We sell hose and pipe fittings to farms, tank hauliers and small process plants. They want a 2 inch camlock coupling, the socket half with two arms, to screw onto pumps and tank valves.

1. Volume is 50,000 a year. It is a cheap product in a crowded market, so cost matters a great deal.
2. The socket follows A-A-59326, 2 inch: bore 63.75 ± 0.13 mm, gasket recess 68.3 x 7.1 mm, gasket 66.68 x 50.8 x 6.35 mm. The male adapters measure 63.1 mm outside. Their groove has a radius of 11.1 mm and a root diameter of 56 mm, centred 21.5 mm from the nose.
3. The other end screws onto male G 2 parallel pipe threads and must seal on ends with as little as 18 mm of thread. Fitters use a 70 mm open spanner.
4. Working pressure is 6.8 bar at room temperature. It carries water, liquid fertiliser and mild chemicals, outdoors, from -20 to 60 °C.
5. A full hose bends the joint with up to 10 N m. It must not leak.
6. Users couple it by hand, without tools. Closing may take no more than the standard's 11.3 N m an arm. The arms must stay shut under pressure, and must accept a safety clip of 2.5 mm wire.
7. A gloved finger 20 mm thick must be able to get hold of each arm to open it.
8. The clear passage is at least 45 mm across.
9. Valves stand close together. With the arms shut, it must fit in a 115 mm circle and be no longer than 95 mm, not counting anything that hangs loose.
10. It hangs on plastic valves, so it must weigh under 300 g.
11. We mould plastics and rubber, machine, press and weld. Regular suppliers do castings, forgings, sintered and moulded metal parts, wire forms, turned parts, seals, fasteners and plating.

## Design

**What the joint has to carry**

1. On a 63.1 mm adapter, 6.8 bar is 0.68 x 3,127 mm² = 2.1 kN. I add about 1.1 kN for the squeezed gasket. Each cam then takes 1.6 kN along the axis. The cam bears on the groove at about 40 degrees, so the full thrust is 1.6 / 0.67 = 2.4 kN, outward and toward the mouth.

2. The gasket should be squeezed by 10 to 25% of its 6.35 mm, or 0.64 to 1.6 mm. This face seal is the socket's only seal, so the cam windows can lie outside the wetted space.

**Material of the body**

3. The body is polypropylene with 30% glass. Aluminium would be stiffer, but it is 2.4 times as dense and liquid fertiliser attacks it unless it is coated. Unfilled polypropylene is too soft to hold the pins against steady cam load.

**Stacking the length**

4. From the threaded end, 21 mm goes to thread and thread seal, 13.2 mm to the shoulder behind the gasket and 48.8 mm to the socket, 83 mm in all.

5. A parallel thread doesn't seal by itself, so a bought EPDM washer, 57.5 x 52 x 5 mm, lies behind it with its face 16 mm deep. The thread ends at 17.5 mm, so a male end can squeeze the washer by up to 1.5 mm. A thread 20 mm deep would grip better, but with the same 1.5 mm of overlap the washer would start at 18.5 mm, out of reach of an 18 mm male.

**Cams that pass centre**

6. The pins stand 37.5 mm from the axis and 59 mm up. With an arm square out, its 5.4 mm crown reaches in to 32.1 mm, just clear of the 31.9 mm bore. Pins further in would thin the 2.3 mm of steel over the pivot hole and the 2.8 mm of plastic between pin and bore. Pins 2 mm further out would fit the circle, but would raise their lever on the middle of the wall from 3 to 5 mm.

7. The lobe has a 7.5 mm radius and lies 1.4 mm off centre. Shut, it stands about 3.1 mm into the bore and drives the adapter 1.3 mm into the gasket, before the body gives. It rests about 18 degrees past its highest point. Stopping at the highest point would squeeze 0.07 mm more, but any knock could then start the arm open. The hump is small, so friction does most of the holding.

8. A heel on the arm lies under a 3 mm clip hole through the ears. A 2.5 mm wire there stops the arm about 6 degrees out, well short of the highest point.

**Holding the pins in plastic**

9. Each pair of ears is 34 mm wide, so each ear gives the pin 11.2 mm of bearing inside its lead-in: 1,200 N / (11.2 x 6) = 18 MPa on average. A pair 24 mm wide would give 32 MPa and load a narrower strip of wall. Solid ears this thick would sink and hold voids, so two 5 mm pockets core each one and leave walls of about 3.3 mm.

10. A sill below each window and a bridge above it tie the ears together. The bridge's sloping underside also stops the arm at 110 degrees. A 2.8 mm blend spreads the load at each ear's root.

11. The pin is 6 mm. Taking the ears' reactions 3 mm inside their faces, the moment is 1.2 kN x (5.3 + 3 - 2.5) mm = 7.0 N m, which gives about 330 MPa. Annealed 304 would yield, so the pin is cold-drawn 304 wire with a proof stress of 450 MPa.

**Keeping the adapter square**

12. A moulded bore needs draft. With 0.75 degrees a side and nothing else, the adapter could rock about 2 degrees. That lifts one side of its nose by 31.5 x 0.035 = 1.1 mm, nearly all the squeeze. Eight narrow lands, turned to 63.75 mm over 39 mm of depth, cut the rock to about 1 degree (0.65 / 39 = 0.017, and a little more because the lands stand apart), or about 0.6 mm at the nose.

**Thick places in the moulding**

13. The mouth is belled to 67 mm, which makes the rim 6 mm thick where a straight bore would leave 7.6 mm. The shoulder would be 9.3 mm thick behind the flats, so 20 blind cells core it. They leave an unbroken sealing land from 50 to 59.8 mm across.

14. The spanner grips ten flats, 68.6 mm across. A hexagon's corners would reach 39.6 mm from the axis, past the 37.9 mm band, and thicken the wall. Ten corners reach only 36.1 mm.

**Making the pieces**

- Body: injection moulded between two end cores, two outer halves that open along the pins, and two window slides. The steps slope and the ears have draft. One chucking then trims the gate and turns thread, recess and lands. Collapsing and unscrewing cores could form recess and thread, but the lands need a cut to hold ± 0.13 mm anyway.
- Arms: 304 stainless, metal injection moulded. At 100,000 a year the tool pays, and lobe, pivot hole and T section come out together. This asks for 0.5 degrees of draft and a cored hub.
- Pins: cut from wire and cold formed, with a straight knurl rolled on one end.
- Rings: coiled from 2 mm spring wire, zinc plated, baked and passivated.
- Gasket: compression moulded EPDM, which suits water, fertiliser and weather. It is 60 Shore A as drawn and must be softer once the pins move.
- Bought: the thread seal.

**Putting it together**

1. Trim and turn the body, then gauge it.
2. Fold the gasket through the bore and let it spring into its recess. Push the thread seal in from the other end.
3. Set one arm between its ears and press its pin in, smooth end first, until it stands 0.5 mm proud each side.
4. Turn the body round and repeat with the other arm.
5. Wind a ring into each arm.
6. Check the swing, close on a master adapter and leak test.

**Check against the brief**

- Volume: met; every process suits 50,000 a year. Cost: not costed, and still open; the tools, the bought pieces and the turning must be priced before release.
- Socket: the bore is met on the lands and missed between them, where the wall is wider by design, up to 67 mm at the bell. The buyer must say whether that will do, since turning the whole bore costs time and a thicker rim. Recess and gasket are met.
- Pipe end: met in reach, since an 18 mm male gets to the seal. The price is only about seven turns of thread. The spanner has 1.4 mm of play and turns about 4 degrees before it bites.
- Pressure and temperature: missed by estimate, and to be tested. I estimate local stresses up to about 45 MPa at the ears and shoulder. The material breaks at 80 to 90 MPa but bears only about half that for long, so no margin is left there, and warm service needs a lower rating. The ears' roots and the shoulder must be thickened to halve that stress, which adds mass and has to be worked out. Creep tests at 60 °C must set the warm rating. At -20 °C polypropylene is brittle, so knock tests in the cold must show whether the body needs a tougher grade. Chemicals and weather: not shown. The body needs a UV-stabilised grade, and the buyer must name the chemicals, so that body, seals and the rings' zinc can be soaked in them.
- Hose load: missed by estimate, and to be tested. After the body's give I expect about 1.15 mm of squeeze, or 0.9 mm at 6.8 bar. Rocking takes about 0.6 mm of that on one side. That leaves 0.9 - 0.6 = 0.3 mm of the 0.64 mm needed. A thin gasket or long creep is the weak case, and leaves less still. With the body as drawn, the pins must sit at least 0.34 mm nearer the shoulder. How far suits the thicker body, which gives less, and how soft a gasket then keeps the closing torque, has to be worked out.
- Closing torque: to be tested. I estimate 6 N m ordinarily and about 10 N m with high friction. With the pins 0.34 mm nearer the shoulder, the present gasket would raise that 10 to about 10 x 1.64 / 1.3 = 12.6 N m, over the limit, so the softer gasket has to come with them. At the full 11.3 N m the arm's neck is near the yield of moulded 304, so its web must be made thicker there, by an amount yet to be calculated.
- Staying shut: to be tested under pressure. Clip: met.
- Gloved finger: met. The ring is 29 mm inside and the arm's tip takes about 6 mm, which leaves 23 mm.
- Passage: met at the throat, 50 mm. A squeezed seal bulges about half as far again at mid-height as on average. The gasket may bulge in to about 49 mm on average as drawn. With the pins moved, its squeeze grows from 1.15 to 1.49 mm, which leaves about 50.8 - 1.5 x 1.8 x 1.49 / 1.15 = 47 mm at mid-height. Not yet shown at the thread seal: at its full 1.5 mm of squeeze its 52 mm bore bulges in by about 3.2 mm on average, which leaves 52 - 1.5 x 3.2 = 47 mm at mid-height. A 50 mm bore would bulge in by about 4 mm on average and leave only 50 - 1.5 x 4 = 44 mm. Both seals clear the 45 mm limit by too little to trust an estimate, and must be gauged while squeezed.
- Room: met, about 103 mm across the ears' corners and 83 mm long with the arms shut. The rings can hang about 23 mm past the threaded end.
- Mass: met by estimate as drawn, about 250 g. That leaves 50 g for the thicker body and arm necks, whose added mass is still to be worked out.

The model doesn't show these changes yet. The thicker body and arm necks, the moved pins, the buyer's answer on the bore and the pricing hold up its release, as the moulds depend on them; the softer gasket is only a changed rubber mix.

design.py (build123d, millimetres) builds the pieces and their assembly, and ends with product, the parts list, where each made piece names the folder of its shop programs. Its other words: bodies: what moves as one, the first standing still; joins: how the copies of a body hold; joints: a tree, each at 0 in the pose drawn; after: joints that move first; holds_by: the pair that keeps a setting, or hand, or load; stops: copies that meet at the end of a range; order: each copy with the way it comes from, and how far; show: about six seconds of the product at work; stands: false if it is held, hung or bolted down; mounted: what a wall, door or bench holds; slack: loose by nature, but captive; along: threaded on before the wire is fixed; part_of: the larger machine; yearly: how many are made in a year; spec: the ratings, loads, sizes and flows of such a product.

FILE: design.py
"""Cam-and-groove coupler, Type D, 2 inch: a polypropylene socket with two cam arms and a female pipe thread."""
from math import acos, asin, degrees, radians, tan

from build123d import *


# Body, outside; z runs from the threaded end to the mouth
HEIGHT = 83
RIM_R, WALL_R = 39.5, 36.8
BAND_R, COLLAR_R = 37.9, 34.25
RIM_Z, BAND_TOP, BAND_Z, FLATS_Z = 75, 43.5, 29, 14
STEP, WALL_STEP = tan(radians(25)), tan(radians(45))  # slope of the steps between them, below and above the band
EDGE_R, BREAK_R, COVE_R = 1.2, 0.6, 2.9
FLATS, FLATS_AF = 10, 68.6  # within the tolerance of a 70 mm spanner size
RIB_ANGLE, RIB_X, RIB_DEPTH = 39, 26.8, 12  # a rib's inner face is radial, its outer face lies along the pins
DRAFT, CORE_DRAFT = 1, 0.5

# Ears
SIDES = (0, 180)
EAR_ROOT, EAR_X, EAR_Y, EAR_R = 30, 48.7, 17, 2.5  # each pair is wide, to spread the cam's load round the wall
EAR_LOW, EAR_HIGH, EAR_TOP = 53.5, 66, 74.6  # the upright land between the 45 degree flanks, and the top
ROOT_R = 2.8  # a wide blend spreads each ear's load into wall, band and rim
PIN_X, PIN_Z = 37.5, 59
PIN_HOLE, HOLE_LEAD = 5.95, 0.3  # tight on the pin, which may be driven from either side
CLIP_X, CLIP_Z, CLIP_D, CLIP_SINK_D, CLIP_SINK = 44.8, 61, 3, 6, 1.5  # hole for a safety clip
MARK_X, EAR_MARKS, BAND_MARK = 38.3, (50, 70.5), 34  # ejector marks
EAR_MARK_D, BAND_MARK_D, MARK_DEPTH = 6, 5, 0.3
SLOT_X, SLOT_W, SLOT_R, SLOT_EDGE_R = 29, 10.4, 0.8, 0.7  # slot and cam window, at their inner end
SILL_Z, SILL_EDGE_Z, SILL_FOOT, SILL_X = 49.3, 46.5, 42, 37.6  # a sill ties each pair of ears below the window, and runs out into the band
BRIDGE_X, BRIDGE_Z = 42.5, 72.3  # a thin bridge ties them above it, and stops the open arm
POCKET_X, POCKET_Y, POCKET_W = 34, 11.1, 5  # pockets core out each ear from its flanks
POCKETS = ((44.2, 54.2), (64.5, 73.2))  # below and above the pin

# Body, inside
BORE_D, RECESS_D, RECESS_H = 63.75, 68.3, 7.1  # A-A-59326 socket, 2 inch
SEAT_Z, THROAT_D, SHOULDER_Z = 34.2, 50, 21
CORE_D, BORE_DRAFT = 63.6, 0.75  # the socket's core at the seat; the wall is to size at the adapter's nose, and opens from there
# On each side, lands turned to the bore's size guide the adapter up to the mouth, and keep it square on the gasket
LANDS, LAND_W, LAND_STOCK = 4, 2.5, 0.1
# A ring of cells cores out the shoulder; the ties between them widen inward, and let the shoulder stiffen the socket
CELL_L, CELL_W, CELL_R, CELL_SLANT = 8.9, 1.9, 0.4, 30
CELL_FLOORS = (19, 25.5)  # deep behind each corner of the flats, shallow behind each flat
BELL_D, BELL_Z, BELL_L, LEAD_IN = 67, 76, 5, 0.8  # the belled mouth thins the rim
THREAD_D, THREAD_PITCH = 59.61, 25.4 / 11  # ISO 228 G 2; the male's end face squeezes the thread seal
THREAD_L, THREAD_SINK = 17.5, 0.7  # the thread ends 1.5 pitches short of the shoulder
PORT_D = 57.2  # the round core's root; with its draft it stays within the G 2 minor diameter, 56.66 to 57.30

# Gasket and thread seal
GASKET_D, GASKET_BORE, GASKET_T = 66.68, 50.8, 6.35  # A-A-59326, 2 inch, 60 Shore A
SEAL_D, SEAL_BORE, SEAL_T = 57.5, 52, 5  # flat washer for G 2, a push fit behind the thread; a male meets it 16 deep

# Cam arm, about its pivot, with the handle pointing down and x outward.
# The lobe suits a 2 inch adapter taken as 63.1 across, with a groove of R11.1 and root 56 centred 21.5 from its nose.
ARM_W, PIVOT_D, ARM_DRAFT = 10, 6.2, 0.5
WEB_ROOT, WEB_W = 6, 4  # the web tapers from the hub to the eye
LOBE_R, LOBE_THROW, LOBE_ANGLE, LOBE_TO = 7.5, 1.4, 209, 250
CROWN_R, NECK_Z = 5.4, -12.5  # the crown clears the bore when the arm is open
HEEL_X, HEEL_Z = 8.7, 0.3  # shut, the heel lies just under a safety clip; open, its back meets the bridge
CORING_X, CORING_Z, CORING_D = 4.5, -7.5, 3  # cores out the hub
BACK_X, BELLY_X, TIP_X = 10, 2.4, -1.5
KNEE_Z, WAIST_Z, SWELL_Z, ELBOW_Z, TIP_Z = -15.5, -41.5, -46.5, -51.3, -60
FLANGE_T, BLEND_R, HOLLOW_Z, HOLLOW_R = 1.5, 3, -7, 11
EYE_X, EYE_Z, EYE_D, EYE_SINK = 3.2, -48, 5.2, 0.6
ARM_SHUT, ARM_OPEN = -1.7, 110  # the tip meets the collar; the heel lies flat on the bridge

# Pivot pin
PIN_D, PIN_L, PIN_LEAD = 6, 35, 0.5
TEETH, TEETH_L, KNURL_D, TOOTH_H = 16, 8.5, 6.4, 0.35  # a rolled straight knurl, whose crests bite 0.2 a side into the first ear

# Pull ring
WIRE_D, RING_R, RING_PITCH, RING_ARC = 2, 15.5, 2.05, 600

LIFT = 10.4
ARM_OUT = (34.5, 36.5)
RING_LEAN, RING_SWING = (3, -12), (13, -37)
RING_SPOT, RING_WIRES = (195, 320), (2, 1)  # degrees along the coil to the eye, and the wires that lie in it


def make_slot():
    """The room that a side slide leaves between the ears, through the wall and inside each ear."""
    heel = Vector(PIN_X, PIN_Z) + Vector(HEEL_X, 0).rotate(Axis.Z, ARM_OPEN)
    stop = [(x, heel.Y + (x - heel.X) * tan(radians(ARM_OPEN - 90))) for x in (BRIDGE_X, SLOT_X)]
    far = 2 * EAR_X
    with BuildPart() as slot:
        with BuildSketch(Plane.XZ) as outline:
            Polygon((SLOT_X, SILL_Z + 0.2), (WALL_R, SILL_Z), (SILL_X, SILL_EDGE_Z), (SILL_X, SILL_FOOT),
                    (BAND_R + 1, SILL_FOOT - 3), (far, SILL_FOOT - 7), (far, RIM_Z + 2), (WALL_R, RIM_Z - 0.5),
                    (WALL_R, BRIDGE_Z + 0.2), (BRIDGE_X, BRIDGE_Z), *stop, align=None)
            fillet(outline.vertices().filter_by_position(Axis.X, WALL_R, EAR_X), SLOT_R)
        extrude(amount=SLOT_W, both=True)
        with BuildSketch():
            near, wide = SLOT_W / 2, SLOT_W / 2 + (far - SLOT_X) * tan(radians(CORE_DRAFT))
            Polygon((SLOT_X, -near), (far, -wide), (far, wide), (SLOT_X, near), align=None)
        extrude(amount=HEIGHT, mode=Mode.INTERSECT)
        corners = slot.edges().filter_by_position(Axis.X, SLOT_X + 1, EAR_X)
        fillet([edge for edge in corners if abs(edge.center().Y) > SLOT_R], SLOT_EDGE_R)
        for low, high in POCKETS:
            with BuildSketch(Plane.YZ.offset(POCKET_X)):
                with Locations([(y, (low + high) / 2) for y in (-POCKET_Y, POCKET_Y)]):
                    SlotOverall(high - low, POCKET_W, rotation=90)
            extrude(amount=far - POCKET_X, taper=-CORE_DRAFT)
    return slot.part


def make_ear():
    with BuildPart() as ear:
        with BuildSketch(Plane.XZ.offset(EAR_Y)) as outline:
            Polygon((EAR_ROOT, BAND_TOP), (EAR_X - (EAR_LOW - BAND_TOP), BAND_TOP), (EAR_X, EAR_LOW),
                    (EAR_X, EAR_HIGH), (EAR_X - (EAR_TOP - EAR_HIGH), EAR_TOP), (EAR_ROOT, EAR_TOP), align=None)
            fillet(outline.vertices().filter_by_position(Axis.X, WALL_R, EAR_X), EAR_R)
        extrude(amount=-EAR_Y, taper=-DRAFT)
        fillet(ear.edges().group_by(Axis.Y)[0].sort_by(Axis.X)[1:], BREAK_R)
    return ear.part


def make_ribs():
    radial = Vector(0, 1).rotate(Axis.Z, -RIB_ANGLE)
    apex = radial * (RIB_X / radial.X)
    low, high = BAND_TOP - 1, RIM_Z + 1
    with BuildPart() as ribs:
        with BuildSketch(Plane.XY.offset(low)):
            with BuildLine():
                outer = PolarLine(apex, RIB_DEPTH, DRAFT - 90)
                Polyline(outer @ 1, radial * (WALL_R - 1), apex)
            make_face()
            mirror(about=Plane.YZ)
            mirror(about=Plane.XZ)
        extrude(amount=high - low)
        with Locations((0, 0, (low + high) / 2)):  # the crests run from the band out to the rim
            Cone(BAND_R - 0.1, RIM_R, high - low, mode=Mode.INTERSECT)
    return ribs.part


def make_outside():
    """The body before its bores and cam windows."""
    with BuildPart() as body:
        # A quarter of collar, band, wall and rim, with its ear
        with BuildSketch(Plane.XZ) as profile:
            Polygon((0, 0), (COLLAR_R, 0), (COLLAR_R, BAND_Z - STEP * (BAND_R - COLLAR_R)), (BAND_R, BAND_Z),
                    (BAND_R, BAND_TOP), (WALL_R, BAND_TOP + WALL_STEP * (BAND_R - WALL_R)),
                    (WALL_R, RIM_Z - WALL_STEP * (RIM_R - WALL_R)), (RIM_R, RIM_Z), (RIM_R, HEIGHT), (0, HEIGHT), align=None)
            fillet(profile.vertices().filter_by_position(Axis.X, WALL_R - 0.1, WALL_R + 0.1), COVE_R)
            corners = {(COLLAR_R, 0): EDGE_R, (BAND_R, BAND_Z): EDGE_R, (BAND_R, BAND_TOP): BREAK_R,
                       (RIM_R, RIM_Z): BREAK_R, (RIM_R, HEIGHT): EDGE_R}  # corner: radius
            for corner, radius in corners.items():
                fillet(profile.vertices().sort_by_distance(corner)[0], radius)
        revolve(axis=-Axis.Z, revolution_arc=90)
        add(make_ear())
        fillet(body.edges(Select.NEW).filter_by_position(Axis.Y, -RIM_R, -0.1), ROOT_R)
        mirror(about=Plane.XZ)
        mirror(about=Plane.YZ)
        # Ribs
        add(make_ribs())
        # Wrench flats, chamfered from below
        with BuildSketch(Plane.XY.offset(FLATS_Z)):
            RegularPolygon(FLATS_AF / 2, FLATS, major_radius=False)
        extrude(amount=BAND_Z - FLATS_Z + 1)
        with BuildSketch(Plane.XZ):
            Polygon((COLLAR_R, FLATS_Z), (RIM_R, FLATS_Z), (RIM_R, FLATS_Z + STEP * (RIM_R - COLLAR_R)), align=None)
        revolve(axis=Axis.Z, mode=Mode.SUBTRACT)
        # Pin holes and clip holes, each with a lead-in, cored from front and back
        for side in SIDES:
            with Locations(Rot(0, 0, side) * Plane.XZ.offset(EAR_Y).location):
                with Locations((-PIN_X, PIN_Z), (PIN_X, PIN_Z)):
                    CounterSinkHole(PIN_HOLE / 2, PIN_HOLE / 2 + HOLE_LEAD, EAR_Y - 1, 60)
                with Locations((-CLIP_X, CLIP_Z), (CLIP_X, CLIP_Z)):
                    Hole(CLIP_SINK_D / 2, CLIP_SINK)
                    with Locations((0, 0, -CLIP_SINK)):
                        CounterSinkHole(CLIP_D / 2, CLIP_D / 2 + HOLE_LEAD, EAR_Y - CLIP_SINK - 1, 90)
        # Ejector marks
        with Locations(Plane.XZ.offset(EAR_Y)):
            with Locations([(x, z) for x in (-MARK_X, MARK_X) for z in EAR_MARKS]):
                Hole(EAR_MARK_D / 2, MARK_DEPTH)
        with Locations(Plane.XZ.offset(BAND_R)):
            with Locations((0, BAND_MARK)):
                Hole(BAND_MARK_D / 2, MARK_DEPTH)
    return body.part


def port_radius(z):
    return PORT_D / 2 - z * tan(radians(CORE_DRAFT))


def make_socket():
    """The room that the socket's core leaves, from the cells round the gasket's seat out to the mouth."""
    seat, waist = (CORE_D / 2 + (z - SEAT_Z) * tan(radians(BORE_DRAFT)) for z in (SEAT_Z, BELL_Z - BELL_L))
    mouth = BELL_D / 2 + (HEIGHT - BELL_Z) * tan(radians(CORE_DRAFT))
    with BuildPart() as socket:
        with BuildSketch(Plane.XZ):
            Polygon((0, SEAT_Z), (seat, SEAT_Z), (waist, BELL_Z - BELL_L), (BELL_D / 2, BELL_Z), (mouth, HEIGHT), (0, HEIGHT), align=None)
        revolve(axis=Axis.Z)
        for floor, first in zip(CELL_FLOORS, (0, 180 / FLATS)):
            with BuildSketch(Plane.XY.offset(SEAT_Z)) as cells:
                with PolarLocations(seat - CELL_L / 2 / tan(radians(CELL_SLANT)), FLATS, first):
                    Polygon((0, 0), *[Vector(RIM_R / 2, 0).rotate(Axis.Z, way * CELL_SLANT) for way in (-1, 1)], align=None)
                Circle(seat, mode=Mode.INTERSECT)
                Circle(seat - CELL_W, mode=Mode.SUBTRACT)
                fillet(cells.vertices(), CELL_R)
            extrude(amount=SEAT_Z - floor, dir=(0, 0, -1), taper=CORE_DRAFT)
        # Guide lands, each from the mouth down to the floor of a deep cell
        with BuildSketch(Plane.XY.offset(HEIGHT)):
            with PolarLocations(BORE_D / 2 - LAND_STOCK, LANDS, 360 / FLATS, LANDS * 360 / FLATS):
                Rectangle(BELL_D - BORE_D, LAND_W, align=(Align.MIN, Align.CENTER))
            mirror(about=Plane.XZ)
        extrude(amount=CELL_FLOORS[0] - HEIGHT, taper=-CORE_DRAFT, mode=Mode.SUBTRACT)
        # One chamfer leads in over mouth and lands
        with BuildSketch(Plane.XZ):
            Polygon((0, HEIGHT - mouth - LEAD_IN), (mouth + LEAD_IN, HEIGHT), (0, HEIGHT), align=None)
        revolve(axis=Axis.Z)
    return socket.part


def make_body():
    thread, throat = THREAD_D / 2, THROAT_D / 2
    with BuildPart() as body:
        add(make_outside())
        add(make_socket(), mode=Mode.SUBTRACT)
        with BuildSketch(Plane.XZ):
            Polygon((0, 0), (thread + THREAD_SINK, 0), (thread, THREAD_SINK), (thread, THREAD_L),
                    *[(port_radius(z), z) for z in (THREAD_L, SHOULDER_Z)], (throat, SHOULDER_Z), (throat, SEAT_Z), (0, SEAT_Z), align=None)
            with Locations((0, SEAT_Z)):
                Rectangle(RECESS_D / 2, RECESS_H, align=Align.MIN)
                Rectangle(BORE_D / 2, HEIGHT - SEAT_Z, align=Align.MIN)
        revolve(axis=Axis.Z, mode=Mode.SUBTRACT)
        with PolarLocations(0, len(SIDES)):
            add(make_slot(), mode=Mode.SUBTRACT)
    return body.part


def make_gasket():
    with BuildPart() as gasket:
        with BuildSketch():
            Circle(GASKET_D / 2)
            Circle(GASKET_BORE / 2, mode=Mode.SUBTRACT)
        extrude(amount=GASKET_T)
    return gasket.part


def make_thread_seal():
    with BuildPart() as seal:
        with BuildSketch():
            Circle(SEAL_D / 2)
            Circle(SEAL_BORE / 2, mode=Mode.SUBTRACT)
        extrude(amount=SEAL_T)
    return seal.part


def arm_outline():
    centre = Vector(LOBE_THROW, 0).rotate(Axis.Z, LOBE_ANGLE)
    lobe_from = 180 - degrees(asin((CROWN_R - centre.Y) / LOBE_R))
    with BuildSketch() as outline:
        with BuildLine():
            lobe = CenterArc(centre, LOBE_R, lobe_from, LOBE_TO - lobe_from)
            Line(lobe @ 0, (0, CROWN_R))
            crown = CenterArc((0, 0), CROWN_R, 90, -degrees(acos(HEEL_Z / CROWN_R)))
            chin = PolarLine(lobe @ 1, BELLY_X - (lobe @ 1).X, LOBE_TO + 90, length_mode=LengthMode.HORIZONTAL)
            corners = {tuple(crown @ 1): 1.5, (HEEL_X, HEEL_Z): 0.8, (HEEL_X, NECK_Z): 6, (BACK_X, KNEE_Z): 8, (BACK_X, ELBOW_Z): 3,
                       (TIP_X, TIP_Z): 1, (TIP_X, SWELL_Z): 4, (BELLY_X, WAIST_Z): 6, tuple(chin @ 1): 8}  # corner: radius
            Polyline(*corners)
        make_face()
        for corner, radius in (corners | {tuple(lobe @ 0): 3}).items():
            fillet(outline.vertices().sort_by_distance(corner)[0], radius)
    return outline.sketch


def make_arm_hollow():
    """The sunk side of the handle, which leaves the hub and the thumb flange standing."""
    slant = Vector(TIP_X - BACK_X, TIP_Z - ELBOW_Z).normalized()
    top = Vector(BACK_X - FLANGE_T, HOLLOW_Z)
    elbow = Vector(top.X, ELBOW_Z - FLANGE_T * (1 + slant.Y) / slant.X)
    past_tip = elbow + slant * 2 * BACK_X
    floor = Plane((0, -WEB_W / 2, EYE_Z), z_dir=(0, EYE_Z - HOLLOW_Z, (WEB_W - WEB_ROOT) / 2))
    with BuildPart() as hollow:
        with BuildSketch(Plane.XZ) as shape:
            Polygon((past_tip.X, HOLLOW_Z), past_tip, elbow, top, align=None)
            fillet(shape.vertices().sort_by_distance(top)[0], HOLLOW_R)
        extrude(amount=ARM_W)
        split(bisect_by=floor)
        fillet(hollow.faces().sort_by(Axis.Y)[-1].edges(), BLEND_R)
    return hollow.part


def make_cam_arm():
    with BuildPart() as arm:
        with BuildSketch(Plane.XZ):
            add(arm_outline())
        extrude(amount=ARM_W / 2, taper=ARM_DRAFT)
        fillet(arm.faces().sort_by(Axis.Y)[0].edges(), BREAK_R)
        add(make_arm_hollow(), mode=Mode.SUBTRACT)
        with Locations(Plane.XZ.offset(ARM_W / 2)):
            CounterSinkHole(PIVOT_D / 2, PIVOT_D / 2 + HOLE_LEAD, counter_sink_angle=90)
            with Locations((CORING_X, CORING_Z)):
                Hole(CORING_D / 2)
        with Locations(Plane.XZ.offset(WEB_W / 2)):
            with Locations((EYE_X, EYE_Z)):
                Hole(EYE_D / 2)
                Cone(EYE_D / 2, EYE_D / 2 + 2 * EYE_SINK, 2 * EYE_SINK, mode=Mode.SUBTRACT)
        mirror(about=Plane.XZ)
    return arm.part


def make_pivot_pin():
    with BuildPart() as pin:
        with BuildSketch():
            Circle(PIN_D / 2)
        extrude(amount=PIN_L - TEETH_L)
        chamfer(pin.edges().sort_by(Axis.Z)[0], PIN_LEAD)
        with BuildSketch(Plane.XY.offset(PIN_L - TEETH_L)):
            Polygon(*[Vector(KNURL_D / 2 - TOOTH_H * (k % 2), 0).rotate(Axis.Z, 180 * k / TEETH) for k in range(2 * TEETH)], align=None)
        extrude(amount=TEETH_L)
    return pin.part


def make_pull_ring():
    with BuildPart() as ring:
        with BuildLine():
            coil = Helix(RING_PITCH, RING_PITCH * RING_ARC / 360, RING_R)
        with BuildSketch(Plane(coil @ 0, z_dir=coil % 0)):
            Circle(WIRE_D / 2)
        sweep(is_frenet=True)
    return ring.part


BASE = Pos(0, 0, LIFT)
PIVOTS = [BASE * Rot(0, 0, side) * Pos(PIN_X, 0, PIN_Z) for side in SIDES]
ARMS = [pivot * Rot(0, -out, 0) for pivot, out in zip(PIVOTS, ARM_OUT)]
EYES = [arm * Pos(EYE_X, 0, EYE_Z) * Rot(0, out, 0) for arm, out in zip(ARMS, ARM_OUT)]
RINGS = [eye * Rot(0, lean, 0) * Rot(swing, 0, 0) * Pos(-RING_PITCH * (spot / 360 + (wires - 1) / 2), 0, -RING_R) * Rot(0, 90, 180 - spot)
         for eye, lean, swing, spot, wires in zip(EYES, RING_LEAN, RING_SWING, RING_SPOT, RING_WIRES)]

if __name__ == "__main__":
    arm, pin, ring = make_cam_arm(), make_pivot_pin(), make_pull_ring()
    assembly = Compound(children=[
        BASE * make_body(),  # Body-1
        BASE * Pos(0, 0, SEAT_Z) * make_gasket(),  # Gasket-1
        BASE * Pos(0, 0, SHOULDER_Z - SEAL_T) * make_thread_seal(),  # Thread seal-1
        *[place * arm for place in ARMS],  # Cam arm
        *[place * Rot(90, 0, 0) * Pos(0, 0, -PIN_L / 2) * pin for place in PIVOTS],  # Pivot pin
        *[place * ring for place in RINGS],  # Pull ring
    ])

HANDS = ((0, "right", 1), (1, "left", -1))  # index, name, sign of x
BAR, CLOSING_NM = 6.8, 11.3  # working pressure; the standard's greatest closing torque
CAM_N, CAM_WAY = 2400, (0.74, 0.67)  # thrust on each lobe, outward and toward the mouth, from 2.1 kN of pressure and 1.1 kN of gasket


def arms_at(out):
    """Joint values with both arms so many degrees out."""
    return {f"{side} lever": out - ARM_OUT[k] for k, side, _ in HANDS}


def rings_at(out):
    """Joint values with both rings hanging plumb from those arms."""
    return {**{f"{side} ring.turn": -RING_SWING[k] for k, side, _ in HANDS},
            **{f"{side} ring.lean": sign * (RING_LEAN[k] + ARM_OUT[k] - out) for k, side, sign in HANDS}}


product = {
    "name": "Cam-and-groove coupler, Type D, 2 inch",
    "yearly": 50000,
    "pieces": {
        "Body": {"folder": "body", "material": "PP-GF30", "finish": "#1e1e1e plastic",
                 "threads": [{"male": False, "d": THREAD_D, "pitch": THREAD_PITCH, "from": [0, 0, THREAD_SINK], "to": [0, 0, THREAD_L]}]},
        "Gasket": {"folder": "gasket", "material": "rubber EPDM", "finish": "black rubber"},
        "Thread seal": {"bought": f"flat sealing washer for G 2, {SEAL_D} x {SEAL_BORE} x {SEAL_T}", "material": "rubber EPDM", "finish": "black rubber"},
        "Cam arm": {"folder": "cam_arm", "material": "stainless steel 304", "finish": "stainless steel"},
        "Pivot pin": {"folder": "pivot_pin", "material": "stainless steel 304", "finish": "stainless steel"},  # cold-drawn wire, proof stress 450 MPa
        "Pull ring": {"folder": "pull_ring", "material": "spring steel", "finish": "#b39a55 zinc steel"},  # yellow passivated zinc
    },
    "bodies": {
        "body": ["Body-1", "Gasket-1", "Thread seal-1", "Pivot pin-1", "Pivot pin-2"],
        **{f"{side} lever": [f"Cam arm-{k + 1}"] for k, side, _ in HANDS},
        **{f"{side} ring": [f"Pull ring-{k + 1}"] for k, side, _ in HANDS},
    },
    "joins": [["Pivot pin-1", "Body-1", "press"], ["Pivot pin-2", "Body-1", "press"], ["Thread seal-1", "Body-1", "press"]],

    "joints": [
        # Empty, the arms hang loose and fall shut. Coupled, the gasket holds each lobe past centre, and friction locks it;
        # the adapter is another product, so only the empty state is given
        *[{"name": f"{side} lever", "type": "hinge", "on": "body", "moves": f"{side} lever", "at": list(PIVOTS[k].position),
           "axis": [0, -sign, 0], "range": [ARM_SHUT - ARM_OUT[k], ARM_OPEN - ARM_OUT[k]],
           "holds_by": "posed", "after": rings_at(ARM_SHUT)} for k, side, sign in HANDS],
        *[{"name": f"{side} ring", "type": "ball", "on": f"{side} lever", "moves": f"{side} ring", "at": list(EYES[k].position),
           "axis": [sign, 0, 0], "slack": True} for k, side, sign in HANDS],
    ],
    "stops": [{"joint": f"{side} lever", "at": end - ARM_OUT[k], "between": [f"Cam arm-{k + 1}", "Body-1"]}
              for k, side, _ in HANDS for end in (ARM_SHUT, ARM_OPEN)],

    "order": [
        {"put": ["Body-1"]},
        {"put": ["Gasket-1"], "from": [0, 0, 1], "travel": 55},  # folded to pass the bore, it springs into its recess
        {"put": ["Thread seal-1"], "from": [0, 0, -1], "travel": 30},
        {"put": ["Cam arm-1"], "from": [1, 0, 0], "travel": 30},
        {"put": ["Pivot pin-1"], "from": [0, -1, 0], "travel": PIN_L + 1},
        {"put": ["Cam arm-2"], "from": [-1, 0, 0], "travel": 30},
        {"put": ["Pivot pin-2"], "from": [0, 1, 0], "travel": PIN_L + 1},
        {"put": ["Pull ring-1"], "along": "Cam arm-1"},
        {"put": ["Pull ring-2"], "along": "Cam arm-2"},
    ],
    "show": [{"move": arms_at(out) | rings_at(out), "seconds": seconds}
             for out, seconds in ((45, 0.6), (100, 1.4), (ARM_SHUT, 2.4), (ARM_SHUT, 0.6), (45, 1))],
    "stands": False,
    "mounted": ["Body-1"],  # screwed onto a male pipe thread
    "part_of": "hose line",
    "spec": {
        "mates": [["Body-1", "G2"]],
        # Coupled, the water leaves through the adapter, whose nose seals on the gasket below the windows
        "flows": [{"of": "water", "bar": BAR, "in": [0, 0, LIFT + 2], "out": [0, 0, LIFT + HEIGHT - 2], "bore": 50}],
        # The adapter's thrust reaches each pin through the lobe and the full width of the hub
        "loads": [{"in": "Body-1", "bar": BAR},
                  *[{"on": f"Pivot pin-{k + 1}", "newtons": CAM_N, "way": [sign * CAM_WAY[0], 0, CAM_WAY[1]],
                     "at": list(PIVOTS[k].position)} for k, _, sign in HANDS],
                  *[{"joint": f"{side} lever", "newton_metres": CLOSING_NM} for _, side, _ in HANDS]],
    },
}
